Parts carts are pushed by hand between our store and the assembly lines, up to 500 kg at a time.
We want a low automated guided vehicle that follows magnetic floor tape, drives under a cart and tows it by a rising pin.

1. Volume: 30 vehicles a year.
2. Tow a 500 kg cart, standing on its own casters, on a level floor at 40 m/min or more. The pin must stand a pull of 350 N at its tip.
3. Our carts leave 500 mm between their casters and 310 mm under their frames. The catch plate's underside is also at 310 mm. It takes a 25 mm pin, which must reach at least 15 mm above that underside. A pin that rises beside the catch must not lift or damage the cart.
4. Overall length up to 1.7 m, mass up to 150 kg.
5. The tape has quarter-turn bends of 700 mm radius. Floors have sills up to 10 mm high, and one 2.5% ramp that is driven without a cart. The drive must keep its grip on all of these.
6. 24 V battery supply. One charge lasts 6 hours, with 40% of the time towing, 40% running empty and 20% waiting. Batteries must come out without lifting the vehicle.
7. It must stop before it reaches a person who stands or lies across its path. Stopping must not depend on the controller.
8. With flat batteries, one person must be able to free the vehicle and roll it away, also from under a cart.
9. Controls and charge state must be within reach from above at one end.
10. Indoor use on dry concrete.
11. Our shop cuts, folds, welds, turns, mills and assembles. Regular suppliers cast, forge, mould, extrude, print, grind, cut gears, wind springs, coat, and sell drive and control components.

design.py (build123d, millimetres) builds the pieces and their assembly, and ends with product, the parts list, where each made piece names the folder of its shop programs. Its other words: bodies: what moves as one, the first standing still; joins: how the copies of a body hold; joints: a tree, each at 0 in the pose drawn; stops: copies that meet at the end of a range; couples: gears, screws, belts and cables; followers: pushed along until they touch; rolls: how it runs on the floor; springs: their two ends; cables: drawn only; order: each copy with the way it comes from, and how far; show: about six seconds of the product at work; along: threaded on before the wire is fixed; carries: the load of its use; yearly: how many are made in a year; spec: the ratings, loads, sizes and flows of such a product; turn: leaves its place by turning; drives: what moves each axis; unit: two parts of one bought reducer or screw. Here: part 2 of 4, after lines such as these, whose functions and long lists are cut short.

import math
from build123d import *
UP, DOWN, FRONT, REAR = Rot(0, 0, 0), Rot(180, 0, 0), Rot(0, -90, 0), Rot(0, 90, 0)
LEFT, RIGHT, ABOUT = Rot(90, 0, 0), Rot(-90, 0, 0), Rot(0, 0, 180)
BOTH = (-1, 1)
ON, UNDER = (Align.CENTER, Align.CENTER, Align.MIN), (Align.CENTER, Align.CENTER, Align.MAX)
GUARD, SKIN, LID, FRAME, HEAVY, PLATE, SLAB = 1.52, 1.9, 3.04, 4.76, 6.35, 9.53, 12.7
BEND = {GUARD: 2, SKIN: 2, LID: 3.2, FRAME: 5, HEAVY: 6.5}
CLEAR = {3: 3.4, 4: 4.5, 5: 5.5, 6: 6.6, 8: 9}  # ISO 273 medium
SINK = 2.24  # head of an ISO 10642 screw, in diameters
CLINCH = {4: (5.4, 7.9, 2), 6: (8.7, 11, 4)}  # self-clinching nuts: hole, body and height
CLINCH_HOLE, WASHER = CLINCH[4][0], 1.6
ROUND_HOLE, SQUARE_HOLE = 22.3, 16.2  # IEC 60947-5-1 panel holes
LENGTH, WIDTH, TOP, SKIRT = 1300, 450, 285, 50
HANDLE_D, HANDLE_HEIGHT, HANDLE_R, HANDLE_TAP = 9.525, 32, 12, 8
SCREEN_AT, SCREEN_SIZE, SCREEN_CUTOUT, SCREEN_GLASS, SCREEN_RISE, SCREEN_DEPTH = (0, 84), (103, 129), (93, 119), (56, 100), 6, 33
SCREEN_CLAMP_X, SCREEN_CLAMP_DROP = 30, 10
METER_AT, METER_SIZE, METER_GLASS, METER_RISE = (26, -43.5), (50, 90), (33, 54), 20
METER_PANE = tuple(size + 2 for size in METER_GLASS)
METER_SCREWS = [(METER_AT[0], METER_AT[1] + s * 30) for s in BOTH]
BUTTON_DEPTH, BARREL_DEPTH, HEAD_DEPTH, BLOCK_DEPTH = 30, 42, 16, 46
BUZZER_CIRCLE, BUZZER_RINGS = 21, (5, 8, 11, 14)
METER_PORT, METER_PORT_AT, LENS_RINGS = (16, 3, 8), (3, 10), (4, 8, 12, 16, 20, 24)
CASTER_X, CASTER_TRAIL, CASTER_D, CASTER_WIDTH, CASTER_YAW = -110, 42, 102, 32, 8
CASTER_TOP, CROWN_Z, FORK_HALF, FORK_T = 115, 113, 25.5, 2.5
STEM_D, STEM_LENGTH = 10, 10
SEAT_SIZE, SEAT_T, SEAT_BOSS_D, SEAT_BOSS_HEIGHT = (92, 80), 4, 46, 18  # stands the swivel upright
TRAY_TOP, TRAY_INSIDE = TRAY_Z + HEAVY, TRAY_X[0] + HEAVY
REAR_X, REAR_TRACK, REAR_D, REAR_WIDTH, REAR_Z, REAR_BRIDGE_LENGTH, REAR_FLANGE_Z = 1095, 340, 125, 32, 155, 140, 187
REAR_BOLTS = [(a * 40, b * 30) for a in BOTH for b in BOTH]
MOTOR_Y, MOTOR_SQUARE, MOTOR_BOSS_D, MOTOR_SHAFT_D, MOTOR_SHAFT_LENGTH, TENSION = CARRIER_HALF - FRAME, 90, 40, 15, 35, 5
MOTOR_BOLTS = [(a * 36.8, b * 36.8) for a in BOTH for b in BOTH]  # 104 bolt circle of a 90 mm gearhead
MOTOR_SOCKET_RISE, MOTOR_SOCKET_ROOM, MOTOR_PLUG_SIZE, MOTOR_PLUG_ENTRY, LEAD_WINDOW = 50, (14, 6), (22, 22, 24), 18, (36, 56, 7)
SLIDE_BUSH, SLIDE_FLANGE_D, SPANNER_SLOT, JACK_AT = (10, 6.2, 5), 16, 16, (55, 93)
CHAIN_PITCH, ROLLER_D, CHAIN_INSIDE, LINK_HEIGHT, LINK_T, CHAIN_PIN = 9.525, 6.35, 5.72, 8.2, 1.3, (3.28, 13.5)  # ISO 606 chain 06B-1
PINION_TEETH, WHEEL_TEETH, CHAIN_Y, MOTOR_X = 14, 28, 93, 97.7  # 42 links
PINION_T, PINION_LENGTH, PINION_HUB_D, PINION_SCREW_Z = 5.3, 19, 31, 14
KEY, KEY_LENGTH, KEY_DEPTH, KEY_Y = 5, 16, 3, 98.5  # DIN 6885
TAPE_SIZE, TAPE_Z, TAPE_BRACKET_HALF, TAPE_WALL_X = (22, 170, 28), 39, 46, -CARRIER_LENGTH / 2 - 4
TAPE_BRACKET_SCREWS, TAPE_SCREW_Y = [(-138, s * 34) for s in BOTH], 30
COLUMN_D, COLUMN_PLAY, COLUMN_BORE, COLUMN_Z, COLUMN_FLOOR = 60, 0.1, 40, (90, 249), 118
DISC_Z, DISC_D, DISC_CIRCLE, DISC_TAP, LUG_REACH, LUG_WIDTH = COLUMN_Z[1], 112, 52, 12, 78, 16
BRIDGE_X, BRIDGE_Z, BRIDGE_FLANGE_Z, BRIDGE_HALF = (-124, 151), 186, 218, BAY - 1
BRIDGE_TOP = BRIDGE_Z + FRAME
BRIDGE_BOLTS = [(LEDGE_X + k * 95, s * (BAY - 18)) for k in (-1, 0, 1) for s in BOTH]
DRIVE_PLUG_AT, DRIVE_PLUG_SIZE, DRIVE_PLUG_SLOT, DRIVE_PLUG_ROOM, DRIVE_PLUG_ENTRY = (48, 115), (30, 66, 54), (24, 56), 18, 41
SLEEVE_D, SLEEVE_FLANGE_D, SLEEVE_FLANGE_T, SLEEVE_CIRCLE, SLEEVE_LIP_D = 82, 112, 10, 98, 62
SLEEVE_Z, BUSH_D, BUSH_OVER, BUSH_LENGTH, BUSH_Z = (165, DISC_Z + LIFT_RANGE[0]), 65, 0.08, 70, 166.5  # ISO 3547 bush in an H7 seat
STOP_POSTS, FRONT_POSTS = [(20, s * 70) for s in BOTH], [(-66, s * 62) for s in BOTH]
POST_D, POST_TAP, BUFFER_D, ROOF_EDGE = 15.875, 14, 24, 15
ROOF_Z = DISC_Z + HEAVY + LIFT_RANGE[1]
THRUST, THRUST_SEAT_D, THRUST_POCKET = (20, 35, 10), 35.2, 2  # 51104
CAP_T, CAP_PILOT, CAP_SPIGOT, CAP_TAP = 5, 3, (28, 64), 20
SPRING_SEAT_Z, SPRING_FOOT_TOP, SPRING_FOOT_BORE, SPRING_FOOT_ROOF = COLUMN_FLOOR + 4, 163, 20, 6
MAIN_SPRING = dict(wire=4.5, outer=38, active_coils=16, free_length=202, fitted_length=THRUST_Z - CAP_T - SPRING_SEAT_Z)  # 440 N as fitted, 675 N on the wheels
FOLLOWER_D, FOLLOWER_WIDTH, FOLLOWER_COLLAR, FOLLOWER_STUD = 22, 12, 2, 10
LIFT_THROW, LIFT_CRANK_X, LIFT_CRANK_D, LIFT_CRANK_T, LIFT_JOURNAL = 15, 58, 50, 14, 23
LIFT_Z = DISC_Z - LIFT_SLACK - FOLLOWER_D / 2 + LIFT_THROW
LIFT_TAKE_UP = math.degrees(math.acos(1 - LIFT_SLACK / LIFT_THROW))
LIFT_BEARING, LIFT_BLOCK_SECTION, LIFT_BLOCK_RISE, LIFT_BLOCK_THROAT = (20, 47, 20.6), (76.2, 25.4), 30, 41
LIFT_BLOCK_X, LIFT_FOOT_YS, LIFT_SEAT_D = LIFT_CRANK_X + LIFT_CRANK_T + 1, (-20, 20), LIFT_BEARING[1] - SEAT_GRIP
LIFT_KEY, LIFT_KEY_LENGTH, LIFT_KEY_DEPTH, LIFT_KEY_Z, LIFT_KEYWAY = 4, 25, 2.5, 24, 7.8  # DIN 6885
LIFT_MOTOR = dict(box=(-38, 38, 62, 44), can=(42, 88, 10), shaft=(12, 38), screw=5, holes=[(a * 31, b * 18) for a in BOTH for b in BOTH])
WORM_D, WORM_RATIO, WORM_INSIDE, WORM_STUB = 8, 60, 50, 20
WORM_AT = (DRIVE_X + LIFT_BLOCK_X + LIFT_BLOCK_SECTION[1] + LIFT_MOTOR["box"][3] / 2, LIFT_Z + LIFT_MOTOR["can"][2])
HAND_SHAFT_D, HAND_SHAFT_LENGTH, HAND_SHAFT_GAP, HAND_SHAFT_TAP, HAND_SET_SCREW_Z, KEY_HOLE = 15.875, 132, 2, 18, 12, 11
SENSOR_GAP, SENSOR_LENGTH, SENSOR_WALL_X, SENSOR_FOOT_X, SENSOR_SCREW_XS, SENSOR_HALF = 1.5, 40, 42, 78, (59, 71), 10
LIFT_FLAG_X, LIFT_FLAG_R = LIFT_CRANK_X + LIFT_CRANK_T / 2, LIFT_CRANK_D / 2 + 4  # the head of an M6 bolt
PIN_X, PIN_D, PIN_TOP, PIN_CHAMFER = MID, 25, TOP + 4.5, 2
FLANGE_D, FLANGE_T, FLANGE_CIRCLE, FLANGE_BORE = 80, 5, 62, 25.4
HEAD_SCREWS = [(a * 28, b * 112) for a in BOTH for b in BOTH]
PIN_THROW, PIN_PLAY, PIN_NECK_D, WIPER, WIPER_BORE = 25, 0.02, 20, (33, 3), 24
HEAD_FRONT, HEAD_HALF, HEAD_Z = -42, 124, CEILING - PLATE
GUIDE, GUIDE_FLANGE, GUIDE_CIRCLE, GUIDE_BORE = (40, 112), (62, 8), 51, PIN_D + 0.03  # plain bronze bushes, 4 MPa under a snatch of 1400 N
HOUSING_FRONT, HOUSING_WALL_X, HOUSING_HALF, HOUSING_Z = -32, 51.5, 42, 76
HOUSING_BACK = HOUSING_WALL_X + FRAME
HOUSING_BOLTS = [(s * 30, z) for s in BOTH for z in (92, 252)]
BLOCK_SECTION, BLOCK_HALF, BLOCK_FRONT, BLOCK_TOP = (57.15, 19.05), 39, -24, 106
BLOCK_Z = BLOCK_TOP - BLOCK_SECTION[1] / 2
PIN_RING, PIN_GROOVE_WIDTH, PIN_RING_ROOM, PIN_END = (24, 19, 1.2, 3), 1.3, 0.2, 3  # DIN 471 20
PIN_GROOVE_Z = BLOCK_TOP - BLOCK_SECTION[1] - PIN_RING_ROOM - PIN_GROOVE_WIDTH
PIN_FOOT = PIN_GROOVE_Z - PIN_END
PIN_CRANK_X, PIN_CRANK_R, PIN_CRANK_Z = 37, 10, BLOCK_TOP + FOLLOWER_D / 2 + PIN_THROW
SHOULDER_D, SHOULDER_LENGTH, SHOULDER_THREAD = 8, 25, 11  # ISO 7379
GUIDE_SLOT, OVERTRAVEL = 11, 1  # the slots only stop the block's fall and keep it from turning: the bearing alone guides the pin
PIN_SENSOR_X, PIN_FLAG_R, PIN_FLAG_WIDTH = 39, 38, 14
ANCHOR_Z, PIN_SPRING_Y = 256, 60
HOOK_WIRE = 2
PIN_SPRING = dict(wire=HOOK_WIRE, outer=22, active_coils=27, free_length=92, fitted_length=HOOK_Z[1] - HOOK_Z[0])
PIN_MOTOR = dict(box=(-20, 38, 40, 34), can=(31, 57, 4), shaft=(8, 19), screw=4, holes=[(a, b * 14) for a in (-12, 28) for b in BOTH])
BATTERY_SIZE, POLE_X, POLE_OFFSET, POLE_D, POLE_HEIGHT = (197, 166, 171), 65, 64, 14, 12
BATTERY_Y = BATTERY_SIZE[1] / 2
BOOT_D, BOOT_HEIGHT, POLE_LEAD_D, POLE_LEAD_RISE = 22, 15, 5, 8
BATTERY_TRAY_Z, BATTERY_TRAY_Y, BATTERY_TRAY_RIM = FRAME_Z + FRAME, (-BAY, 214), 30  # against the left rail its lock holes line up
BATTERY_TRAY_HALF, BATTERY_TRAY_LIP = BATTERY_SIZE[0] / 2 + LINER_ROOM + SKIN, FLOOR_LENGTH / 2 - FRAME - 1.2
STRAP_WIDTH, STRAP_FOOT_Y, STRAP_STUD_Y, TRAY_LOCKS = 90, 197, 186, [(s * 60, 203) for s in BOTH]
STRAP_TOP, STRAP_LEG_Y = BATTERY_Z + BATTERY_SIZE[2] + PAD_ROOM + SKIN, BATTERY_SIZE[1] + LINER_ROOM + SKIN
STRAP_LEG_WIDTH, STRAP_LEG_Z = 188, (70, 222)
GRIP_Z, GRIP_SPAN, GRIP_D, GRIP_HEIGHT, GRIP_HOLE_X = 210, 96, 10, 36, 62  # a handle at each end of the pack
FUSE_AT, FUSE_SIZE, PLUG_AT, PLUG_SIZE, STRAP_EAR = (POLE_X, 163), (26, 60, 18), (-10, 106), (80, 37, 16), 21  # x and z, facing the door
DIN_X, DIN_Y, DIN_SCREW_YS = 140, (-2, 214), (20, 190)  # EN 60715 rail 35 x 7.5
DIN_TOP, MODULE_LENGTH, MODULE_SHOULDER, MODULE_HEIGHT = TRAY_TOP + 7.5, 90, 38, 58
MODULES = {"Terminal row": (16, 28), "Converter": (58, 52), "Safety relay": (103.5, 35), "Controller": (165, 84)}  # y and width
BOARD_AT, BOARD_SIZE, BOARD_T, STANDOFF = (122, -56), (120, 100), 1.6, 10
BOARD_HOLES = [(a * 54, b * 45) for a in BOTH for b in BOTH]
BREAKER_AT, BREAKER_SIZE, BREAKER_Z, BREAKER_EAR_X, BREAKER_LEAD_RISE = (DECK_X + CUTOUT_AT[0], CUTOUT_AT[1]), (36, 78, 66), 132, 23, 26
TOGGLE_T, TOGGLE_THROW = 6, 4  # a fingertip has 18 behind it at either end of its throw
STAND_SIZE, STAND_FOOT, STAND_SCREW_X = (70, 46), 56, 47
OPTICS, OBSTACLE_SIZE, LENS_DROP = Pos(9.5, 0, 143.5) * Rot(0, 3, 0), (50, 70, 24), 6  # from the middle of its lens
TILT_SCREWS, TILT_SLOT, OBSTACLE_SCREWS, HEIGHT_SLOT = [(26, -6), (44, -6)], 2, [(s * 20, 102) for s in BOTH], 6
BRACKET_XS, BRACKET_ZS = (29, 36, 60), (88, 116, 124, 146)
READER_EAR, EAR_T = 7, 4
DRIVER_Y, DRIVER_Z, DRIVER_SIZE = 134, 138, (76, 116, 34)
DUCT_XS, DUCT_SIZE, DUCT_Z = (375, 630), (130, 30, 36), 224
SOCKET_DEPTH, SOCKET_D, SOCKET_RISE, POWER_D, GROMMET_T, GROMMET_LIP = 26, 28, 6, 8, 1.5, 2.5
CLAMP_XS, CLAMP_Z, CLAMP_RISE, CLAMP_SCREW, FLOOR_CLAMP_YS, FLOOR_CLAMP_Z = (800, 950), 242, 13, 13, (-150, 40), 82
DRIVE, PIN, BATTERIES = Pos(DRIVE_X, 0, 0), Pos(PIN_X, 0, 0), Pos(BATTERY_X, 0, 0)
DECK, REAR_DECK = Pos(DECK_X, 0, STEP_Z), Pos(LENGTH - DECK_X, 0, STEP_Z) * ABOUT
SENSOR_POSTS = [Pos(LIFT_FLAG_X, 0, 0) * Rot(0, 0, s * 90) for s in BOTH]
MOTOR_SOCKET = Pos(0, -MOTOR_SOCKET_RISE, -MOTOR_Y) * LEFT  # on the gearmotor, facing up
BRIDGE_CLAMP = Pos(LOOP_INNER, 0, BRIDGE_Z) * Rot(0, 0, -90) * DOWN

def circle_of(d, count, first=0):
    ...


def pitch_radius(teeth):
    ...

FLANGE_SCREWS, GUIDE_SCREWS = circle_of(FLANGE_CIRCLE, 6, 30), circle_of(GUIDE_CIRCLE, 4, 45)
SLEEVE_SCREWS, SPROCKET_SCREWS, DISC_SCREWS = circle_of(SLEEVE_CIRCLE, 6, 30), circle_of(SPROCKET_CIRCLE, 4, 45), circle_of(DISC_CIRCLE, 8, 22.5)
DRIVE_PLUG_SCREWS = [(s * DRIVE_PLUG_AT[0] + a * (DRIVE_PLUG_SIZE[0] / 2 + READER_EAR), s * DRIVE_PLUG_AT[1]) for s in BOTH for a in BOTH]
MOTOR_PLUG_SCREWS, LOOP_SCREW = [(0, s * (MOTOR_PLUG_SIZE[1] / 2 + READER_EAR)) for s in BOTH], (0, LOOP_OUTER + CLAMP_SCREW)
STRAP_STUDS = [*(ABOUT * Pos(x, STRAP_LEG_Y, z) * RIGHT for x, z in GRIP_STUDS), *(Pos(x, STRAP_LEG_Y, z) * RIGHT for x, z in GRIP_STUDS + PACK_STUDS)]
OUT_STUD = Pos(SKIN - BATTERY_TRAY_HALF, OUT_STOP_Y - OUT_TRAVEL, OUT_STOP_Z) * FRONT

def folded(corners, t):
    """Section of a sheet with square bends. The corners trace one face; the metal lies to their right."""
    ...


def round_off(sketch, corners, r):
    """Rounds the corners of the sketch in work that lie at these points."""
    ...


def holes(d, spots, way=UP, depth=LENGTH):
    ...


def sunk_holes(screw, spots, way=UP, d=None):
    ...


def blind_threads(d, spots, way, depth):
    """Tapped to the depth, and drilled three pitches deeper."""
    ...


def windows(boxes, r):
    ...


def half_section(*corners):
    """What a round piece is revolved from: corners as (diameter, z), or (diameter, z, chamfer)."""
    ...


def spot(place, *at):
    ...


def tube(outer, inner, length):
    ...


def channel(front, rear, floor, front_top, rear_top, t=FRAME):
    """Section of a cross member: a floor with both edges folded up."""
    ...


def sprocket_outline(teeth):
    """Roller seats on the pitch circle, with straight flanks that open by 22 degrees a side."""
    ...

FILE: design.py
def make_lift_disc():
    """Screwed to the column's end face: the roller's load puts 490 N on the nearest of eight screws."""
    with BuildPart() as part:
        with BuildSketch() as sketch:
            Circle(DISC_D / 2)
            Rectangle(LUG_REACH, LUG_WIDTH, align=(Align.MAX, Align.CENTER))
            fillet(sketch.vertices().filter_by(lambda v: v.X < 0 and abs(v.Y) > 1), 2)
        extrude(amount=HEAVY)
        Hole(COLUMN_BORE / 2)
        sunk_holes(4, [(x, y, HEAVY) for x, y in DISC_SCREWS])
    return part.part


def make_sleeve():
    (bottom, top), flange, seat = SLEEVE_Z, BRIDGE_TOP + SLEEVE_FLANGE_T, BUSH_D
    with BuildPart() as part:
        revolve(half_section((SLEEVE_LIP_D, bottom, 0.8), (SLEEVE_D, bottom, 1), (SLEEVE_D, BRIDGE_TOP), (SLEEVE_FLANGE_D, BRIDGE_TOP, 0.5), (SLEEVE_FLANGE_D, flange, 0.5),
                             (SLEEVE_D, flange), (SLEEVE_D, top, 1), (seat, top, 0.8), (seat, BUSH_Z), (SLEEVE_LIP_D, BUSH_Z)))
        holes(6, SLEEVE_SCREWS)
    return part.part


def make_drive_bridge():
    with BuildPart() as part:
        extrude(channel(*BRIDGE_X, BRIDGE_Z, BRIDGE_FLANGE_Z, BRIDGE_FLANGE_Z), BRIDGE_HALF, both=True)
        holes(SLEEVE_D + 0.4, [(0, 0)])
        holes(CLEAR[6], SLEEVE_SCREWS)
        holes(CLEAR[8], STOP_POSTS + FRONT_POSTS + BRIDGE_BOLTS + [(LIFT_BLOCK_X + LIFT_BLOCK_SECTION[1] / 2, y) for y in LIFT_FOOT_YS])
        holes(4, [spot(place, x, 0) for place in SENSOR_POSTS for x in SENSOR_SCREW_XS])
        holes(4, [*DRIVE_PLUG_SCREWS, *(spot(flank * BRIDGE_CLAMP, 0, -CLAMP_SCREW) for flank in (ABOUT, UP))])
        extrude(windows([(s * DRIVE_PLUG_AT[0], s * DRIVE_PLUG_AT[1], *DRIVE_PLUG_SLOT) for s in BOTH], 7), TOP, mode=Mode.SUBTRACT)
    return part.part


def make_post():
    length = ROOF_Z - BRIDGE_TOP
    with BuildPart() as part:
        revolve(half_section((0, 0), (POST_D, 0, 0.5), (POST_D, length, 0.5), (0, length)))
        blind_threads(8, [(0, 0, 0), (0, 0, length)], UP, POST_TAP)
    return part.part


def make_top_plate():
    (rear, wide), (front, narrow) = STOP_POSTS[1], FRONT_POSTS[1]
    with BuildPart() as part:
        with BuildSketch():
            Polygon((rear, -wide), (rear, wide), (front, narrow), (front, -narrow), align=None)
            offset(amount=ROOF_EDGE)
        extrude(amount=PLATE)
        holes(THRUST_SEAT_D, [(0, 0, 0)], depth=THRUST_POCKET)
        sunk_holes(8, [(x, y, PLATE) for x, y in STOP_POSTS + FRONT_POSTS])
    return part.part


def make_spring_cap():
    (spigot, length), pilot, d = CAP_SPIGOT, THRUST[0] - 0.04, MAIN_SPRING["outer"]
    end = -CAP_T - length
    with BuildPart() as part:
        revolve(half_section((8, end), (spigot, end, 1), (spigot, -CAP_T), (d, -CAP_T), (d, 0, 0.5), (pilot, 0), (pilot, CAP_PILOT, 0.5),
                             (CLEAR[8], CAP_PILOT), (CLEAR[8], end + CAP_TAP), (8, end + CAP_TAP)))
    return part.part


def make_spring_foot():
    """The draw bolt's head rises and falls in its bore."""
    spigot, d, roof = CAP_SPIGOT[0], COLUMN_BORE - 0.4, SPRING_FOOT_TOP - SPRING_FOOT_ROOF
    with BuildPart() as part:
        revolve(half_section((SPRING_FOOT_BORE, COLUMN_FLOOR), (d, COLUMN_FLOOR, 0.8), (d, SPRING_SEAT_Z), (spigot, SPRING_SEAT_Z), (spigot, SPRING_FOOT_TOP, 1),
                             (CLEAR[8], SPRING_FOOT_TOP), (CLEAR[8], roof), (SPRING_FOOT_BORE, roof)))
    return part.part


def coil(spring):
    return tube(spring["outer"], spring["outer"] - 2 * spring["wire"], spring["fitted_length"])


def make_main_spring():
    return coil(MAIN_SPRING)


def make_lift_crank():
    bore, journal, shoulder = LIFT_MOTOR["shaft"][0], LIFT_BEARING[0] + 0.01, LIFT_BLOCK_X - LIFT_CRANK_X
    with BuildPart() as part:
        revolve(half_section((bore, 0), (LIFT_CRANK_D, 0, 0.5), (LIFT_CRANK_D, LIFT_CRANK_T, 0.5), (26, LIFT_CRANK_T), (26, shoulder), (journal, shoulder),
                             (journal, shoulder + LIFT_JOURNAL, 0.8), (bore, shoulder + LIFT_JOURNAL, 0.5)))
        Box(LIFT_KEYWAY, LIFT_KEY, shoulder + LIFT_JOURNAL, align=(Align.MIN, Align.CENTER, Align.MIN), mode=Mode.SUBTRACT)
        with Locations((-LIFT_THROW, 0)):
            Cylinder(FOLLOWER_STUD / 2, shoulder, align=ON, mode=Mode.SUBTRACT)
        holes(6, [(LIFT_CRANK_D / 2, 0, LIFT_CRANK_T / 2)], REAR, LIFT_CRANK_D / 2)
        blind_threads(6, [(0, -LIFT_CRANK_D / 2, LIFT_CRANK_T / 2)], LEFT, 12)  # for the flag
    return part.part


def make_lift_block():
    (width, t), foot = LIFT_BLOCK_SECTION, BRIDGE_TOP - LIFT_Z
    with BuildPart() as part:
        with Locations((0, foot)):
            Box(width, LIFT_BLOCK_RISE - foot, t, align=(Align.CENTER, Align.MIN, Align.MIN))
        with Locations((0, 0, t)):
            CounterBoreHole(LIFT_BLOCK_THROAT / 2, LIFT_SEAT_D / 2, LIFT_BEARING[2])
        chamfer(part.faces().sort_by(Axis.Z)[-1].inner_wires()[0].edges(), 0.4)
        holes(CLEAR[5], LIFT_MOTOR["holes"])
        blind_threads(8, [(y, foot, t / 2) for y in LIFT_FOOT_YS], LEFT, 14)
    return part.part


def make_hand_shaft():
    """Sits on the worm's free end; the key goes into a socket screw that is locked in its other end."""
    with BuildPart() as part:
        revolve(half_section((0, 0), (HAND_SHAFT_D, 0, 0.5), (HAND_SHAFT_D, HAND_SHAFT_LENGTH, 0.5), (0, HAND_SHAFT_LENGTH)))
        holes(WORM_D, [(0, 0, 0)], DOWN, WORM_STUB)
        holes(WORM_D - 0.2, [(0, 0, 0)], DOWN, WORM_STUB + 2)
        holes(5, [(0, HAND_SHAFT_D / 2, HAND_SET_SCREW_Z)], RIGHT, HAND_SHAFT_D / 2)
        blind_threads(8, [(0, 0, HAND_SHAFT_LENGTH)], UP, HAND_SHAFT_TAP)
    return part.part


def make_sensor_bracket():
    with BuildPart() as part:
        extrude(Plane.XZ * folded([(SENSOR_FOOT_X, BRIDGE_TOP), (SENSOR_WALL_X, BRIDGE_TOP), (SENSOR_WALL_X, LIFT_Z + 12)], LID), SENSOR_HALF, both=True)
        holes(CLEAR[4], [(x, 0) for x in SENSOR_SCREW_XS])
        holes(8, [(0, 0, LIFT_Z)], REAR, SENSOR_FOOT_X)
    return part.part


# ---- Tow pin unit

def make_pin_flange():
    with BuildPart() as part:
        revolve(half_section((WIPER[0], 0), (FLANGE_D, 0), (FLANGE_D, FLANGE_T, 0.5), (FLANGE_BORE, FLANGE_T, 0.5), (FLANGE_BORE, WIPER[1]), (WIPER[0], WIPER[1])))
        holes(CLEAR[5], FLANGE_SCREWS)
    return part.part


def make_tow_pin():
    d, neck, flank = PIN_D - PIN_PLAY, PIN_NECK_D - PIN_PLAY, PIN_GROOVE_Z + PIN_GROOVE_WIDTH
    groove = [(neck, PIN_GROOVE_Z), (PIN_RING[1], PIN_GROOVE_Z), (PIN_RING[1], flank), (neck, flank)]
    with BuildPart() as part:
        revolve(half_section((0, PIN_FOOT), (neck, PIN_FOOT, 0.8), *groove, (neck, BLOCK_TOP), (d, BLOCK_TOP, 0.8), (d, PIN_TOP, PIN_CHAMFER), (0, PIN_TOP)))
    return part.part


def make_pin_head():
    with BuildPart() as part:
        extrude(windows([((HEAD_FRONT + HOUSING_BACK) / 2, 0, HOUSING_BACK - HEAD_FRONT, 2 * HEAD_HALF)], 8), PLATE)
        Hole(PIN_D / 2 + 1)
        holes(5, FLANGE_SCREWS + GUIDE_SCREWS)
        holes(4, HEAD_SCREWS)
        holes(10, [(PIN_CRANK_X + SLAB / 2, 0)])  # reaches the crank's set screw on the bench
    return part.part

def make_pin_housing():
    out = HOUSING_HALF + FRAME
    with BuildPart() as part:
        extrude(Plane.XY.offset(HOUSING_Z) * folded([(HOUSING_FRONT, out), (HOUSING_BACK, out), (HOUSING_BACK, -out), (HOUSING_FRONT, -out)], FRAME), HEAD_Z - HOUSING_Z, dir=(0, 0, 1))
        with BuildSketch(Plane.XZ):
            with Locations((0, BLOCK_Z + PIN_THROW)):
                SlotOverall(2 * (PIN_THROW + OVERTRAVEL) + SHOULDER_D, GUIDE_SLOT, rotation=90)
        extrude(amount=out, both=True, mode=Mode.SUBTRACT)
        holes(6, [(0, 0, ANCHOR_Z)], RIGHT)
        holes(8, [(PIN_SENSOR_X, 0, PIN_CRANK_Z)], RIGHT)
        holes(CLINCH[6][0], [(HOUSING_BACK, y, z) for y, z in HOUSING_BOLTS], REAR, 2 * FRAME)
        holes(14, [(HOUSING_BACK, 0, PIN_CRANK_Z)], REAR, 2 * FRAME)
        sunk_holes(4, [(HOUSING_WALL_X, y, PIN_CRANK_Z + up) for up, y in PIN_MOTOR["holes"]], FRONT)
    return part.part


def make_pin_block():
    with BuildPart() as part:
        with Locations((BLOCK_FRONT, 0)):
            Box(BLOCK_SECTION[0], 2 * BLOCK_HALF, BLOCK_SECTION[1], align=(Align.MIN, Align.CENTER, Align.CENTER))
        Hole(PIN_NECK_D / 2)
        holes(6, [(BLOCK_FRONT, 0, 0)], FRONT, -BLOCK_FRONT)
        blind_threads(6, [(0, s * BLOCK_HALF, 0) for s in BOTH], RIGHT, SHOULDER_THREAD + 2)
    return part.part


def make_pin_crank():
    with BuildPart() as part:
        with BuildSketch():
            with Locations((PIN_THROW / 2, 0)):
                SlotCenterToCenter(PIN_THROW, 2 * PIN_CRANK_R)
            Rectangle(PIN_FLAG_WIDTH, PIN_FLAG_R, align=(Align.CENTER, Align.MIN))
        extrude(amount=SLAB)
        Hole(PIN_MOTOR["shaft"][0] / 2)
        holes(FOLLOWER_STUD, [(PIN_THROW, 0)])
        holes(5, [(-PIN_CRANK_R, 0, SLAB / 2)], FRONT, PIN_CRANK_R)
    return part.part


def make_pin_spring():
    length, r = PIN_SPRING["fitted_length"], (PIN_SPRING["outer"] - HOOK_WIRE) / 2
    with BuildPart() as part:
        add(Pos(0, 0, 2 * r) * tube(2 * r + HOOK_WIRE, 2 * r - HOOK_WIRE, length - 4 * r))
        with BuildSketch(Plane.XZ):  # a hook at each end
            with Locations(Pos(0, r), Pos(0, length - r) * ABOUT):
                Circle(r + HOOK_WIRE / 2)
                Rectangle(r + HOOK_WIRE / 2, r + HOOK_WIRE, align=(Align.MAX, Align.MIN))
                Circle(r - HOOK_WIRE / 2, mode=Mode.SUBTRACT)
                Rectangle(2 * r - HOOK_WIRE, r + HOOK_WIRE, align=(Align.CENTER, Align.MIN), mode=Mode.SUBTRACT)
            Rectangle(2 * r + HOOK_WIRE, length, align=(Align.CENTER, Align.MIN), mode=Mode.INTERSECT)
        extrude(amount=HOOK_WIRE / 2, both=True)
    return part.part


# ---- Battery tray and electrics

def make_battery_tray():
    side = [(BATTERY_TRAY_LIP, BATTERY_TRAY_RIM - SKIN), (BATTERY_TRAY_HALF, BATTERY_TRAY_RIM - SKIN), (BATTERY_TRAY_HALF, 0)]
    with BuildPart() as part:
        extrude(Plane.XZ.offset(-BATTERY_TRAY_Y[0]) * folded(side + [(-x, z) for x, z in side[::-1]], SKIN), BATTERY_TRAY_Y[1] - BATTERY_TRAY_Y[0], dir=(0, 1, 0))
        chamfer(part.edges().filter_by(Axis.Z).filter_by(lambda edge: abs(edge.center().X) > BATTERY_TRAY_LIP - 1), 5)
        holes(5, [(0, s * STRAP_STUD_Y) for s in BOTH])
        holes(5, [OUT_STUD.position - (0, 0, BATTERY_TRAY_Z)], FRONT, 2 * SKIN)
        holes(CLEAR[4], TRAY_LOCKS)
    return part.part


def make_battery_mat():
    with BuildPart() as part:
        extrude(windows([(0, 0, BATTERY_SIZE[0] - 8, 2 * BATTERY_Y + BATTERY_SIZE[1] - 4)], 5), BEND[SKIN])
    return part.part


def hat(half, reach, foot, top):
    return folded([(-reach, foot + SKIN), (-half, foot + SKIN), (-half, top), (half, top), (half, foot + SKIN), (reach, foot + SKIN)], SKIN)


def make_battery_strap():
    """Narrow where it passes between the poles; its wide legs carry the handles, the fuse and the plug."""
    with BuildPart() as part:
        extrude(Plane.YZ * hat(STRAP_LEG_Y, STRAP_FOOT_Y, BATTERY_TRAY_Z + SKIN, STRAP_TOP), STRAP_LEG_WIDTH / 2, both=True)
        with BuildSketch(Plane.XZ):
            Rectangle(STRAP_WIDTH, 2 * TOP)
            add(windows([(0, sum(STRAP_LEG_Z) / 2, STRAP_LEG_WIDTH, STRAP_LEG_Z[1] - STRAP_LEG_Z[0])], 6))
        extrude(amount=WIDTH, both=True, mode=Mode.INTERSECT)
        holes(CLEAR[5], [(0, s * STRAP_STUD_Y) for s in BOTH])
        holes(5, [place.position for place in STRAP_STUDS], RIGHT, 2 * SKIN)
    return part.part


def make_breaker_stand():
    with BuildPart() as part:
        extrude(Plane.XZ * hat(STAND_SIZE[0] / 2, STAND_FOOT, TRAY_TOP, BREAKER_Z), STAND_SIZE[1] / 2, both=True)
        holes(CLEAR[4], [(s * STAND_SCREW_X, 0) for s in BOTH])
        holes(CLINCH_HOLE, [(s * BREAKER_EAR_X, 0) for s in BOTH])
    return part.part


def make_obstacle_bracket():
    """Slots in its back set the sensor's height; the sensor tilts about the front holes of its cheeks."""
    (front, heel, rear), (bottom, back_top, knee, top), out = BRACKET_XS, BRACKET_ZS, OBSTACLE_SIZE[1] / 2 + SKIN
    pivot, setting = (spot(OPTICS, x, 0, z)[::2] for x, z in TILT_SCREWS)
    with BuildPart() as part:
        extrude(Plane.XY.offset(bottom) * folded([(rear, -out), (TRAY_INSIDE, -out), (TRAY_INSIDE, out), (rear, out)], SKIN), top - bottom, dir=(0, 0, 1))
        with BuildSketch(Plane.XZ) as cheek:
            Polygon((0, bottom), (heel, bottom), (rear, knee), (rear, top), (front, top), (front, back_top), (0, back_top), align=None)
            round_off(cheek, [(rear, knee), (rear, top), (front, top)], 4)
            with Locations(pivot):
                Circle(CLEAR[4] / 2, mode=Mode.SUBTRACT)
            with Locations(setting):
                SlotCenterToCenter(TILT_SLOT, CLEAR[4], rotation=90, mode=Mode.SUBTRACT)
        extrude(amount=WIDTH, both=True, mode=Mode.INTERSECT)
        with BuildSketch(Plane.YZ.offset(TRAY_INSIDE)):
            with Locations(*OBSTACLE_SCREWS):
                SlotCenterToCenter(HEIGHT_SLOT, CLEAR[4], rotation=90)
        extrude(amount=SKIN, mode=Mode.SUBTRACT)
    return part.part


def make_output_board():
    with BuildPart() as part:
        Box(*BOARD_SIZE, BOARD_T, align=ON)
        holes(3.2, BOARD_HOLES)
    return part.part


# ---- Standard parts

CAP_HEAD = {3: 5.5, 4: 7, 5: 8.5, 6: 10, 8: 13}
HEX_KEY = {3: 2.5, 4: 3, 5: 4, 6: 5, 8: 6}
BUTTON_HEAD = {3: (5.7, 1.65, 2), 4: (7.6, 2.2, 2.5), 5: (9.5, 2.75, 3), 6: (10.5, 3.3, 4), 8: (14, 4.4, 5)}
HEXAGON = {5: (8, 3.5), 6: (10, 4), 8: (13, 5.3)}


def hexagon(across, z, height, mode=Mode.ADD):
    with BuildSketch(Plane.XY.offset(z)) as sketch:
        RegularPolygon(across / 2, 6, major_radius=False)
    extrude(sketch.sketch, height, mode=mode)


def cap_screw(d, length):
    with BuildPart() as part:
        revolve(half_section((0, -length), (d, -length, d / 10), (d, 0), (CAP_HEAD[d], 0), (CAP_HEAD[d], d, d / 10), (0, d)))
        hexagon(HEX_KEY[d], d, -0.55 * d, Mode.SUBTRACT)
    return part.part


def button_screw(d, length):
    head, height, key = BUTTON_HEAD[d]
    with BuildPart() as part:
        with BuildSketch(Plane.XZ):
            with BuildLine():
                Polyline((0.21 * head, height), (0, height), (0, -length), (0.4 * d, -length), (d / 2, d / 10 - length), (d / 2, 0), (head / 2, 0), (head / 2, 0.15 * height))
                RadiusArc((head / 2, 0.15 * height), (0.21 * head, height), -0.6 * head)
            make_face()
        revolve()
        hexagon(key, height, -0.6 * height, Mode.SUBTRACT)
    return part.part


def sunk_screw(d, length):
    with BuildPart() as part:
        revolve(half_section((0, -length), (d, -length, d / 10), (d, (1 - SINK) * d / 2), (SINK * d, 0), (0, 0)))
        hexagon(0.625 * d, 0, -0.44 * d, Mode.SUBTRACT)
    return part.part


def hex_bolt(d, length):
    with BuildPart() as part:
        revolve(half_section((0, -length), (d, -length, d / 10), (d, 0), (0, 0)))
        hexagon(HEXAGON[d][0], 0, HEXAGON[d][1])
    return part.part


def set_screw(d, length):
    with BuildPart() as part:
        revolve(half_section((0, -length), (d, -length, 0.6), (d, 0), (0, 0)))
        hexagon(d / 2, 0, -0.39 * length, Mode.SUBTRACT)
    return part.part


def nut(d, height):
    with BuildPart() as part:
        hexagon(HEXAGON[d][0], 0, height)
        Hole(d / 2)
    return part.part


def make_lock_nut():
    with BuildPart() as part:
        revolve(half_section((0, 0), (12.2, 0), (12.2, 9.2, 0.9), (0, 9.2)))
        hexagon(HEXAGON[8][0], 0, 6.8)
        Hole(8 / 2)
    return part.part


def make_thumb_screw():
    with BuildPart() as part:
        revolve(half_section((0, -12), (6, -12, 0.6), (6, 0), (12, 0), (12, 10), (24, 10, 0.6), (24, 15, 0.6), (0, 15)))
    return part.part


def make_shoulder_screw():
    with BuildPart() as part:
        revolve(half_section((0, -SHOULDER_THREAD), (6, -SHOULDER_THREAD, 0.6), (6, 0), (SHOULDER_D, 0), (SHOULDER_D, SHOULDER_LENGTH),
                             (13, SHOULDER_LENGTH), (13, SHOULDER_LENGTH + 5.5, 0.5), (0, SHOULDER_LENGTH + 5.5)))
        hexagon(4, SHOULDER_LENGTH + 5.5, -3, Mode.SUBTRACT)
    return part.part


def clinch_nut(d):
    shank, body, height = CLINCH[d]
    with BuildPart() as part:
        revolve(half_section((d, -0.9), (shank, -0.9), (shank, 0), (body, 0), (body, height), (d, height)))
    return part.part


def m5_stud(length):
    with BuildPart() as part:
        revolve(half_section((0, 0), (5, 0), (5, length, 0.6), (0, length)))
    return part.part


def make_standoff():
    with BuildPart() as part:
        hexagon(5.5, 0, STANDOFF)
        Cylinder(1.5, 4.5, align=UNDER)
        holes(3, [(0, 0, STANDOFF)], depth=7)
    return part.part


def open_ring(outer, inner, t, gap):
    with BuildPart() as part:
        add(tube(outer, inner, t))
        Box(outer, gap, t, align=(Align.MIN, Align.CENTER, Align.MIN), mode=Mode.SUBTRACT)
    return part.part


def bush(outer, inner, length, edge=0.4):
    """A bush or bearing ring with broken edges."""
    with BuildPart() as part:
        revolve(half_section((inner, 0, edge), (outer, 0, edge), (outer, length, edge), (inner, length, edge)))
    return part.part


def make_slide_bush():
    outer, inner, length = SLIDE_BUSH
    with BuildPart() as part:
        revolve(half_section((inner, 0), (outer, 0, 0.3), (outer, length), (SLIDE_FLANGE_D, length), (SLIDE_FLANGE_D, length + WASHER), (inner, length + WASHER)))
    return part.part


def parallel_key(size, length):
    with BuildPart() as part:
        with BuildSketch(Plane.YZ):
            SlotOverall(length, size, rotation=90)
        extrude(amount=size)
    return part.part


# ---- Bought mechanical units

def make_caster_stem():
    with BuildPart() as part:
        revolve(half_section((0, CROWN_Z - 7), (34, CROWN_Z - 7, 2), (34, CROWN_Z - FORK_T - 0.1), (14, CROWN_Z - FORK_T - 0.1), (14, CROWN_Z), (SEAT_BOSS_D, CROWN_Z),
                             (SEAT_BOSS_D, CASTER_TOP), (STEM_D, CASTER_TOP), (STEM_D, CASTER_TOP + STEM_LENGTH, 1), (0, CASTER_TOP + STEM_LENGTH)))
    return part.part


def make_caster_fork():
    axle, inner = (-CASTER_TRAIL, CASTER_D / 2), FORK_HALF - FORK_T
    with BuildPart() as part:
        with BuildSketch(Plane.XZ):
            Polygon((-22, CROWN_Z), (axle[0] - 11.5, axle[1] + 6), (axle[0] + 8, axle[1] - 10), (13, 74), (FORK_HALF + 1, 92), (FORK_HALF + 1, CROWN_Z), align=None)
            with Locations(axle):
                Circle(13)
        extrude(amount=FORK_HALF, both=True)
        for half, top, mode in ((FORK_HALF, CROWN_Z, Mode.INTERSECT), (inner, CROWN_Z - FORK_T, Mode.SUBTRACT)):
            with BuildSketch():
                with Locations((-50, 0)):
                    SlotCenterToCenter(100, 2 * half)
            extrude(amount=top, mode=mode)
        fillet(part.edges().group_by(Axis.Z)[-1].sort_by(Axis.X)[1:], FORK_T)  # where the legs are drawn down from the crown
        holes(14.1, [(0, 0, CROWN_Z)], depth=2 * FORK_T)
        rivet = half_section((0, -FORK_HALF - 1.8), (11, -FORK_HALF - 1.8, 1.5), (11, -inner), (8, -inner), (8, inner), (11, inner), (11, FORK_HALF + 1.8, 1.5), (0, FORK_HALF + 1.8))
        revolve(Pos(axle[0], 0, axle[1]) * LEFT * rivet, Axis((axle[0], 0, axle[1]), (0, 1, 0)))
        holes(4, [(axle[0], s * (FORK_HALF + 1.8), axle[1]) for s in BOTH], RIGHT, 1.5)  # the rivet's hollow ends
    return part.part


def make_caster_centre():
    half = [(74, 15.5), (68, 16), (64, 12), (56, 11), (52, 14), (46, 14), (42, 11), (30, 12), (30, 15), (14, 15), (14, FORK_HALF - FORK_T - 0.1), (8.1, FORK_HALF - FORK_T - 0.1)]
    with BuildPart() as part:
        revolve(half_section(*half, *[(d, -z) for d, z in half[::-1]]))
    return part.part


def make_caster_cap():
    with BuildPart() as part:
        revolve(half_section((14, 15), (28, 15), (28, 20, 2), (14, 20)))
    return part.part


def tyre(outer, inner, width, r):
    with BuildPart() as part:
        Cylinder(outer / 2, width)
        fillet(part.edges().filter_by(GeomType.CIRCLE), r)
        Hole(inner / 2)
    return part.part


def make_caster_tyre():
    with BuildPart() as part:
        add(tyre(CASTER_D, 74, CASTER_WIDTH, 6))
        with Locations((0, 0, -0.3)):
            add(tube(CASTER_D + 1, CASTER_D - 0.6, 0.6), mode=Mode.SUBTRACT)  # mould seam
    return part.part


def make_rear_fork():
    with BuildPart() as part:
        extrude(Plane.XY.offset(REAR_Z) * windows([(0, 0, 102, 80)], 8), -4)
        with BuildSketch(Plane.XZ.offset(24), Plane.XZ.offset(-28)):
            Polygon((-30, REAR_Z), (-15, REAR_D / 2), (15, REAR_D / 2), (30, REAR_Z), align=None)
            with Locations((0, REAR_D / 2)):
                Circle(15)
        extrude(amount=4)
        with Locations(Pos(0, 0, REAR_D / 2) * LEFT):
            Cylinder(6, 66)
        holes(CLEAR[8], REAR_BOLTS)
    return part.part


def make_rear_wheel():
    with BuildPart() as part:
        add(tyre(REAR_D, 12.1, REAR_WIDTH, 5))
        with Locations(*[Pos(0, 0, s * REAR_WIDTH / 2) for s in BOTH]):
            Cylinder(48, REAR_WIDTH / 2, mode=Mode.SUBTRACT)
        Cylinder(18, 47.8)
        Hole(12.1 / 2)
    return part.part


def keyed_square(size):
    with BuildSketch() as sketch:
        Rectangle(size, size)
        chamfer(sketch.vertices().sort_by_distance((size, size, 0))[0], 3)
    return sketch.sketch


def make_gearmotor():
    """Gearhead, brushless motor and spring-applied brake; the mounting face is z = 0."""
    with BuildPart() as part:
        extrude(windows([(0, 0, MOTOR_SQUARE, MOTOR_SQUARE)], 7), -48)
        extrude(Plane.XY.offset(-48) * windows([(0, 0, MOTOR_SQUARE - 2, MOTOR_SQUARE - 2)], 24), -57)
        Cylinder(40, 140, align=UNDER)
        Cylinder(MOTOR_BOSS_D / 2, 4, align=ON)
        extrude(MOTOR_SOCKET * windows([(0, 0, MOTOR_PLUG_SIZE[0], 2 * MOTOR_PLUG_SCREWS[1][1] + 12)], 3), -8)  # socket of its lead
        extrude(MOTOR_SOCKET * keyed_square(MOTOR_SOCKET_ROOM[0]), -MOTOR_SOCKET_ROOM[1], mode=Mode.SUBTRACT)
        holes(4, [spot(MOTOR_SOCKET, *p) for p in MOTOR_PLUG_SCREWS], LEFT, 8)
        holes(MOTOR_SHAFT_D + 0.04, [(0, 0, 0)], depth=30)
        holes(6, MOTOR_BOLTS, depth=14)
    return part.part


def make_gearmotor_shaft():
    with BuildPart() as part:
        revolve(half_section((0, -30), (MOTOR_SHAFT_D - 0.01, -30), (MOTOR_SHAFT_D - 0.01, MOTOR_SHAFT_LENGTH, 0.8), (0, MOTOR_SHAFT_LENGTH)))
        with Locations((MOTOR_SHAFT_D / 2 - KEY_DEPTH, 0, KEY_Y - MOTOR_Y)):
            add(parallel_key(KEY, KEY_LENGTH), mode=Mode.SUBTRACT)
    return part.part


def make_pinion():
    with BuildPart() as part:
        extrude(sprocket_outline(PINION_TEETH), PINION_T)
        Cylinder(PINION_HUB_D / 2, PINION_LENGTH, align=ON)
        Hole(MOTOR_SHAFT_D / 2)
        Box(MOTOR_SHAFT_D / 2 + 2.3, KEY, PINION_LENGTH, align=(Align.MIN, Align.CENTER, Align.MIN), mode=Mode.SUBTRACT)
        holes(5, [(0, -PINION_HUB_D / 2, PINION_SCREW_Z)], LEFT, PINION_HUB_D / 2)
    return part.part


def make_chain():
    wheel = circle_of(2 * pitch_radius(WHEEL_TEETH), WHEEL_TEETH)[14:5:-1]
    pinion = [(MOTOR_X + x, y) for x, y in circle_of(2 * pitch_radius(PINION_TEETH), PINION_TEETH)[3::-1]]
    run = [tuple(a + (b - a) * k / 10 for a, b in zip(wheel[-1], pinion[0])) for k in range(1, 10)]
    upper = wheel + run + pinion
    rollers = upper + [(x, -y) for x, y in upper[-2:0:-1]]
    links = list(zip(rollers, rollers[1:] + rollers[:1]))
    with BuildPart() as part:
        with BuildSketch():
            with Locations(*rollers):
                Circle(ROLLER_D / 2)
        extrude(amount=CHAIN_INSIDE / 2, both=True)
        with Locations(*rollers):
            Cylinder(CHAIN_PIN[0] / 2, CHAIN_PIN[1])
        for layer in (0, 1):  # inner and outer link plates
            with BuildSketch(*[Plane.XY.offset(s * (CHAIN_INSIDE / 2 + (layer + 0.5) * LINK_T)) for s in BOTH]):
                for a, b in links[layer::2]:
                    SlotCenterPoint(((a[0] + b[0]) / 2, (a[1] + b[1]) / 2), b, LINK_HEIGHT - 0.8 * layer)
            extrude(amount=LINK_T / 2, both=True)
    return part.part


def worm_motor(box, can, shaft, screw, holes):
    """Worm gearbox behind z = 0, with the motor can along x."""
    (start, end, width, depth), (can_d, can_length, can_y) = box, can
    with BuildPart() as part:
        extrude(windows([((start + end) / 2, 0, end - start, width)], 4), -depth)
        with Locations(Pos(end, can_y, -depth / 2) * REAR):
            Cylinder(can_d / 2, can_length, align=ON)
        Hole(shaft[0] / 2 + 0.02, 20)
        with Locations(*holes):
            Hole(screw / 2, 12)
    return part.part


def make_lift_motor():
    with BuildPart() as part:
        add(worm_motor(**LIFT_MOTOR))
        holes(WORM_D + 0.04, [(LIFT_MOTOR["box"][0], LIFT_MOTOR["can"][2], -LIFT_MOTOR["box"][3] / 2)], FRONT, WORM_INSIDE)
    return part.part


def worm_shaft(d, length, keyed=False, inside=20):
    with BuildPart() as part:
        revolve(half_section((0, -inside), (d - 0.02, -inside), (d - 0.02, length, 0.5), (0, length)))
        if keyed:
            with Locations((d / 2 - LIFT_KEY_DEPTH, 0, LIFT_KEY_Z)):
                add(parallel_key(LIFT_KEY, LIFT_KEY_LENGTH), mode=Mode.SUBTRACT)
        else:
            with Locations((0, d / 2 - 1, length)):
                Box(d, 2, 12, align=(Align.CENTER, Align.MIN, Align.MAX), mode=Mode.SUBTRACT)  # flat for the set screw
    return part.part


def make_follower_stud():
    end = FOLLOWER_COLLAR + FOLLOWER_WIDTH
    with BuildPart() as part:
        revolve(half_section((0, -12), (FOLLOWER_STUD, -12, 1), (FOLLOWER_STUD, 0), (16, 0), (16, FOLLOWER_COLLAR - 0.1), (12, FOLLOWER_COLLAR - 0.1), (12, end + 0.1), (16, end + 0.1), (16, end + 1), (0, end + 1)))
        hexagon(5, end + 1, -4, Mode.SUBTRACT)
    return part.part


def make_linear_bearing():
    with BuildPart() as part:
        Cylinder(GUIDE[0] / 2, GUIDE[1], align=UNDER)
        Cylinder(GUIDE_FLANGE[0] / 2, GUIDE_FLANGE[1], align=UNDER)
        Hole(GUIDE_BORE / 2)
        holes(CLEAR[5], GUIDE_SCREWS)
    return part.part


def plug(head_d, rise, t):
    """Snaps into a 22.3 hole in the skin with barbed legs."""
    stem = ROUND_HOLE - 0.1
    collar = [(stem + 1.4, 0), (stem + 1.4, rise - t), (head_d, rise - t)] if rise > t else [(head_d, 0)]
    with BuildPart() as part:
        revolve(half_section((0, 0), (stem - 2, 0), (stem - 2, -6), (stem - 0.6, -6), (stem + 0.9, -SKIN - 0.6), (stem + 0.9, -SKIN), (stem, -SKIN), (stem, 0), *collar, (head_d, rise, 0.5), (0, rise)))
        with PolarLocations(0, 2, angular_range=180):
            Box(head_d, 6, 6, align=UNDER, mode=Mode.SUBTRACT)
    return part.part


# ---- Bought electrics

def make_touchscreen():
    with BuildPart() as part:
        extrude(windows([(0, 0, *SCREEN_SIZE)], 2), SCREEN_RISE)
        chamfer(part.faces().sort_by(Axis.Z)[-1].edges(), 0.8)
        Box(SCREEN_CUTOUT[0] - 1, SCREEN_CUTOUT[1] - 1, SCREEN_DEPTH, align=UNDER)
        with Locations((0, 0, SCREEN_RISE)):
            Box(*SCREEN_GLASS, 1.5, align=UNDER, mode=Mode.SUBTRACT)
        holes(4, [(a * SCREEN_CLAMP_X, b * (SCREEN_CUTOUT[1] - 1) / 2, -LID - SCREEN_CLAMP_DROP) for a in BOTH for b in BOTH], RIGHT, 12)
    return part.part


def make_screen_clamp():
    with BuildPart() as part:
        with Locations((0, -SCREEN_CLAMP_DROP)):
            Box(14, SCREEN_CLAMP_DROP + 6, 6, align=(Align.CENTER, Align.MIN, Align.MIN))
        Hole(CLEAR[4] / 2)
    return part.part


def pane(size):
    with BuildPart() as part:
        Box(*size, 1, align=ON)
    return part.part


def make_meter():
    with BuildPart() as part:
        Box(METER_SIZE[0] - 5, METER_SIZE[1] - 5, METER_RISE, align=ON)
        extrude(Plane.XY.offset(METER_RISE) * windows([(0, 0, *METER_SIZE)], 1.5), -2.5)
        with Locations((0, 0, METER_RISE)):
            Box(*METER_GLASS, 1.5, align=UNDER, mode=Mode.SUBTRACT)
        with Locations((0, 0, METER_RISE - 1.5)):
            add(pane(METER_PANE), mode=Mode.SUBTRACT)  # the bezel holds the glass
        holes(3, [(0, 37, METER_RISE)], depth=2)  # its set-up key
        port = (METER_PORT_AT[0], 2.5 - METER_SIZE[1] / 2, METER_PORT_AT[1])
        with Locations(port):
            Box(*METER_PORT, align=(Align.CENTER, Align.MIN, Align.CENTER), mode=Mode.SUBTRACT)  # window of its four terminals
        holes(2.5, [(port[0] + 3.8 * (k - 1.5), *port[1:]) for k in range(4)], LEFT, 2 * METER_PORT[1])
        holes(3, [(x - METER_AT[0], y - METER_AT[1], 0) for x, y in METER_SCREWS], depth=8)
    return part.part


def make_button_body():
    with BuildPart() as part:
        extrude(windows([(0, 0, 18, 18)], 1), 5.5)
        Cylinder(8, BUTTON_DEPTH, align=UNDER)
        with Locations((0, 0, 2)):
            Box(15, 15, 4, align=ON, mode=Mode.SUBTRACT)
    return part.part


def make_button_cap():
    with BuildPart() as part:
        Box(15, 15, 6, align=ON)
        chamfer(part.faces().sort_by(Axis.Z)[-1].edges(), 0.5)
    return part.part


def barrel(depth, d, rise):
    """The body of a 22 mm panel device: a bezel in front, a threaded barrel behind."""
    with BuildPart() as part:
        revolve(half_section((0, -depth), (22, -depth, 1), (22, 0), (d, 0), (d, rise, 0.5), (0, rise)))
    return part.part


def make_buzzer():
    slit = SlotArc(CenterArc((0, 0), BUZZER_CIRCLE / 2, -22, 44), 2)
    with BuildPart() as part:
        add(barrel(BARREL_DEPTH, 28, 12))
        with BuildSketch(Plane.XY.offset(12)):  # sound slits and holes
            with PolarLocations(0, 4):
                add(slit)
            with Locations((0, 0), *circle_of(BUZZER_CIRCLE, 4, 45)):
                Circle(1.2)
        extrude(amount=-2, mode=Mode.SUBTRACT)
        for d in BUZZER_RINGS:
            with Locations((0, 0, 11.7)):
                add(tube(d + 1, d, 0.3), mode=Mode.SUBTRACT)
    return part.part


def make_selector():
    with BuildPart() as part:
        add(barrel(HEAD_DEPTH, 28, 8))
        Cylinder(11.5, 11, align=ON)
        extrude(windows([(0, 0, 22, 7)], 2), 24)
    return part.part


def make_stop_knob():
    with BuildPart() as part:
        revolve(half_section((0, 14), (28, 14), (28, 16), (24, 16), (24, 20), (37, 21), (40, 23), (40, 27), (36, 29.5), (24, 31), (22, 30), (0, 30)))
    return part.part


def make_contact_block():
    with BuildPart() as part:
        Cylinder(14, 10, align=ON)
        with Locations((0, 0, 10)):
            Box(30, 28, BLOCK_DEPTH - 10, align=ON)
        holes(22, [(0, 0, 0)], depth=16)
    return part.part


def make_lamp_lens():
    with BuildPart() as part:
        with BuildSketch(Plane.XZ):
            with BuildLine():
                Polyline((0, 17), (0, 2), (14.5, 2), (14.5, 9))
                dome = RadiusArc((14.5, 9), (0, 17), -17.2)
            make_face()
            with Locations(*[(d / 2, dome.arc_center.Y + math.sqrt(dome.radius ** 2 - (d / 2) ** 2)) for d in LENS_RINGS]):
                Circle(0.45, mode=Mode.SUBTRACT)
        revolve()
    return part.part


def make_charge_socket():
    with BuildPart() as part:
        add(barrel(SOCKET_DEPTH, SOCKET_D, SOCKET_RISE))
        with Locations((0, 0, SOCKET_RISE - 12)):
            add(tube(18, 15, 12), mode=Mode.SUBTRACT)
        holes(3, [(x, y, SOCKET_RISE) for x, y in circle_of(8, 3)], depth=12)  # sunk female contacts
    return part.part


def rubber_cap(outer, height, bore, depth):
    """Grips a round boss of the bore's diameter."""
    with BuildPart() as part:
        revolve(half_section((bore - 0.4, 0), (outer, 0), (outer, height, 1.5), (0, height), (0, depth), (bore - 0.4, depth)))
    return part.part


def make_pole_boot():
    with BuildPart() as part:
        add(rubber_cap(BOOT_D, BOOT_HEIGHT, POLE_D, POLE_HEIGHT))
        holes(POLE_LEAD_D, [(0, BOOT_D / 2, POLE_LEAD_RISE)], RIGHT, BOOT_D / 2)
    return part.part


def make_pack_handle():
    with BuildPart() as part:
        with BuildLine(Plane.XZ):
            FilletPolyline((-GRIP_SPAN / 2, 0), (-GRIP_SPAN / 2, GRIP_HEIGHT), (GRIP_SPAN / 2, GRIP_HEIGHT), (GRIP_SPAN / 2, 0), radius=HANDLE_R)
        with BuildSketch():
            with Locations((-GRIP_SPAN / 2, 0)):
                Circle(GRIP_D / 2)
        sweep()
        with BuildSketch():
            with Locations(*[(s * (GRIP_SPAN / 2 + GRIP_HOLE_X) / 2, 0) for s in BOTH]):
                SlotCenterToCenter(GRIP_HOLE_X - GRIP_SPAN / 2, 16)
        extrude(amount=EAR_T)
        holes(CLEAR[5], [(s * GRIP_HOLE_X, 0) for s in BOTH])
    return part.part


def make_proximity_switch():
    with BuildPart() as part:
        revolve(half_section((0, 0), (8, 0, 0.5), (8, SENSOR_LENGTH - 6), (6.5, SENSOR_LENGTH - 6), (6.5, SENSOR_LENGTH), (0, SENSOR_LENGTH)))
    return part.part


def eared_box(size, along, screw=4):
    """A boxed unit that stands on z = 0, with a fixing ear at each end of its x or y size."""
    reach = size[along] / 2 + READER_EAR
    ears = [(s * reach, 0) if along == 0 else (0, s * reach) for s in BOTH]
    with BuildPart() as part:
        extrude(windows([(0, 0, *size[:2])], 3), size[2])
        with BuildSketch():
            SlotCenterToCenter(2 * reach, 12, rotation=90 * along)
        extrude(amount=EAR_T)
        holes(CLEAR[screw], ears)
    return part.part


def make_drive_plug():
    """A housing that stands over a slot in the bridge, with its side-entry hood plugged in from above."""
    with BuildPart() as part:
        add(eared_box(DRIVE_PLUG_SIZE, 0))
        extrude(windows([(0, 0, *DRIVE_PLUG_SLOT)], 7), DRIVE_PLUG_ROOM, mode=Mode.SUBTRACT)
    return part.part


def make_motor_plug():
    """Its top is rounded, as the other motor's lead swings over it."""
    with BuildPart() as part:
        add(eared_box(MOTOR_PLUG_SIZE, 1))
        fillet(part.faces().sort_by(Axis.Z)[-1].edges(), 2)
        extrude(keyed_square(MOTOR_SOCKET_ROOM[0] - 0.4), 0.5 - MOTOR_SOCKET_ROOM[1])
    return part.part


def make_driver():
    with BuildPart() as part:
        add(eared_box(DRIVER_SIZE, 1))
        with Locations((0, 0, DRIVER_SIZE[2])):
            with GridLocations(0, 10, 1, 10):
                Box(DRIVER_SIZE[0] - 20, 5, 6, align=UNDER, mode=Mode.SUBTRACT)  # cooling ribs
    return part.part


def make_fuse_holder():
    with BuildPart() as part:
        extrude(windows([(0, 0, *FUSE_SIZE[:2])], 3), FUSE_SIZE[2])
        with BuildSketch():
            SlotCenterToCenter(2 * STRAP_EAR, 12)
        extrude(amount=EAR_T)
        holes(CLEAR[5], [(s * STRAP_EAR, 0) for s in BOTH])
    return part.part

def make_battery():
    with BuildPart() as part:
        Box(*BATTERY_SIZE, align=ON)
        fillet(part.edges().filter_by(Axis.Z), 5)
        chamfer(part.faces().sort_by(Axis.Z)[-1].edges(), 2)
        with Locations(*[(s * POLE_X, POLE_OFFSET, BATTERY_SIZE[2]) for s in BOTH]):
            Cylinder(POLE_D / 2, POLE_HEIGHT, align=ON)
    return part.part


def sponge(size):
    """Its adhesive face is z = 0."""
    with BuildPart() as part:
        Box(*size, align=UNDER)
    return part.part


def make_din_rail():
    half = [(13.5, 0), (13.5, 6.5), (17.5, 6.5), (17.5, 7.5), (12.5, 7.5), (12.5, 1)]
    with BuildPart() as part:
        with BuildSketch(Plane.XZ.offset(-DIN_Y[0])):
            Polygon(*half, *[(-x, z) for x, z in half[::-1]], align=None)
        extrude(amount=DIN_Y[0] - DIN_Y[1])
        holes(CLEAR[4], [(0, y) for y in DIN_SCREW_YS])
    return part.part


def rail_module(name):
    """A DIN 43880 housing: a nose between two terminal shoulders, and two sprung latches that catch under the rail's lips."""
    width = MODULES[name][1]
    latch = [(16, 0), (16, 10), (17.5, 10), (17.5, -1), (16.9, -1), (17.7, -4), (18.9, -4), (18.9, 10), (20.5, 10), (20.5, -4)]
    half = [*latch, (MODULE_LENGTH / 2, -4), (MODULE_LENGTH / 2, MODULE_SHOULDER), (22.5, MODULE_SHOULDER), (22.5, MODULE_HEIGHT)]
    with BuildPart() as part:
        with BuildSketch(Plane.XZ):
            Polygon(*half, *[(-x, z) for x, z in half[::-1]], align=None)
        extrude(amount=width / 2, both=True)
        with Locations(*[(s * 27, 0, MODULE_SHOULDER) for s in BOTH]):
            with GridLocations(0, 6, 1, int(width / 6)):
                Hole(1.8, 3)  # terminal screws
    return part.part


def make_breaker():
    """Two poles side by side, with the line's terminals at one end and the load's at the other."""
    width, length, height = BREAKER_SIZE
    with BuildPart() as part:
        Box(width, length, height - 18, align=ON)
        Box(width, 45, height, align=ON)
        with BuildSketch():
            SlotCenterToCenter(2 * BREAKER_EAR_X, 10)
        extrude(amount=EAR_T)
        holes(CLEAR[4], [(s * BREAKER_EAR_X, 0) for s in BOTH])
        with Locations((0, 0, BREAKER_LEAD_RISE)):
            with GridLocations(width / 2, length, 2, 2):
                Box(8, 12, 8, mode=Mode.SUBTRACT)
        holes(6, [(a * width / 4, b * (length / 2 - 8), height - 18) for a in BOTH for b in BOTH], depth=4)  # terminal screws
    return part.part


def make_breaker_toggle():
    with BuildPart() as part:
        Box(BREAKER_SIZE[0] - 6, TOGGLE_T, 7, align=ON)
        fillet(part.edges().filter_by(Axis.X).group_by(Axis.Z)[-1], 2)
    return part.part


def make_obstacle_sensor():
    """Its optics reach through the gap in the frame; each side has two tapped holes."""
    length, width, height = OBSTACLE_SIZE
    with BuildPart() as part:
        extrude(Plane.XY.offset(LENS_DROP) * windows([(length / 2, 0, length, width)], 3), -height)
        Box(2, width - 20, 3, mode=Mode.SUBTRACT)  # lens
        holes(4, [(x, s * width / 2, z) for x, z in TILT_SCREWS for s in BOTH], RIGHT, 8)
    return part.part


def make_tape_sensor():
    with BuildPart() as part:
        Box(*TAPE_SIZE, align=(Align.MAX, Align.CENTER, Align.CENTER))
        chamfer(part.edges().filter_by(Axis.Y).group_by(Axis.X)[0], 2)
        holes(4, [(0, s * TAPE_SCREW_Y, 0) for s in BOTH], REAR, 10)
    return part.part


def lead_clamp(rise):
    with BuildPart() as part:
        Box(12, CLAMP_SCREW + 6, 2, align=(Align.CENTER, Align.MAX, Align.MIN))
        Box(12, 10, rise, align=ON)
        with Locations(Pos(0, 0, rise) * REAR):
            Cylinder(POWER_D / 2 + 2.5, 12)
            Hole(POWER_D / 2)
        holes(CLEAR[4], [(0, -CLAMP_SCREW)])
    return part.part


def grommet(width, height, r):
    """An edge strip round an opening in frame plate."""
    with BuildPart() as part:
        extrude(windows([(0, 0, width, height)], r), FRAME)
        for z in (-GROMMET_T, FRAME):
            extrude(Plane.XY.offset(z) * windows([(0, 0, width + 2 * GROMMET_LIP, height + 2 * GROMMET_LIP)], r + GROMMET_LIP), GROMMET_T)
        extrude(windows([(0, 0, width - 2 * GROMMET_T, height - 2 * GROMMET_T)], r - GROMMET_T), 2 * FRAME, both=True, mode=Mode.SUBTRACT)
    return part.part


def make_duct():
    length, width, height = DUCT_SIZE
    with BuildPart() as part:
        Box(*DUCT_SIZE, align=(Align.CENTER, Align.MAX, Align.MIN))
        with Locations((0, -width / 2, 1.5)):
            Box(length, width - 3, height, align=ON, mode=Mode.SUBTRACT)
        with Locations((0, -width, 10)):
            with GridLocations(16, 0, 8, 1):
                Box(6, 4, height, align=ON, mode=Mode.SUBTRACT)
    return part.part


LIFT_FACE = DRIVE * Plane((LIFT_BLOCK_X + LIFT_BLOCK_SECTION[1], 0, LIFT_Z), x_dir=(0, -1, 0), z_dir=(-1, 0, 0)).location
LIFT_CRANK = DRIVE * Pos(LIFT_CRANK_X, 0, LIFT_Z) * Rot(LIFT_TAKE_UP, 0, 0)
LIFT_SHAFT = LIFT_FACE * Rot(0, 0, 90 - LIFT_TAKE_UP)
LIFT_KEY_TOP = LIFT_MOTOR["shaft"][0] / 2 - LIFT_KEY_DEPTH + LIFT_KEY
LIFT_ROLLER = LIFT_CRANK * Pos(0, 0, -LIFT_THROW) * FRONT
WORM = Pos(WORM_AT[0], -LIFT_MOTOR["box"][0], WORM_AT[1]) * RIGHT * ABOUT
HAND_SHAFT = WORM * Pos(0, 0, HAND_SHAFT_GAP)
PIN_FACE = PIN * Pos(HOUSING_BACK, 0, PIN_CRANK_Z) * FRONT
PIN_ROLLER = PIN * Pos(PIN_CRANK_X, 0, PIN_CRANK_Z - PIN_THROW) * FRONT
SWITCHES = [*(DRIVE * place * Pos(LIFT_FLAG_R + SENSOR_GAP, 0, LIFT_Z) * REAR for place in SENSOR_POSTS),
            *(PIN * Pos(PIN_SENSOR_X, s * (PIN_FLAG_R + SENSOR_GAP), PIN_CRANK_Z) * way for s, way in zip(BOTH, (LEFT, RIGHT)))]
SWITCH_WALLS = 2 * [SENSOR_WALL_X + LID - LIFT_FLAG_R - SENSOR_GAP] + 2 * [HOUSING_HALF + FRAME - PIN_FLAG_R - SENSOR_GAP]
UPRIGHT = Plane.YZ.location  # a flat piece's x along the vehicle's y, its y upward
FACE, FLANKS = DECK * Pos(0, 0, LID), [ABOUT, UP]
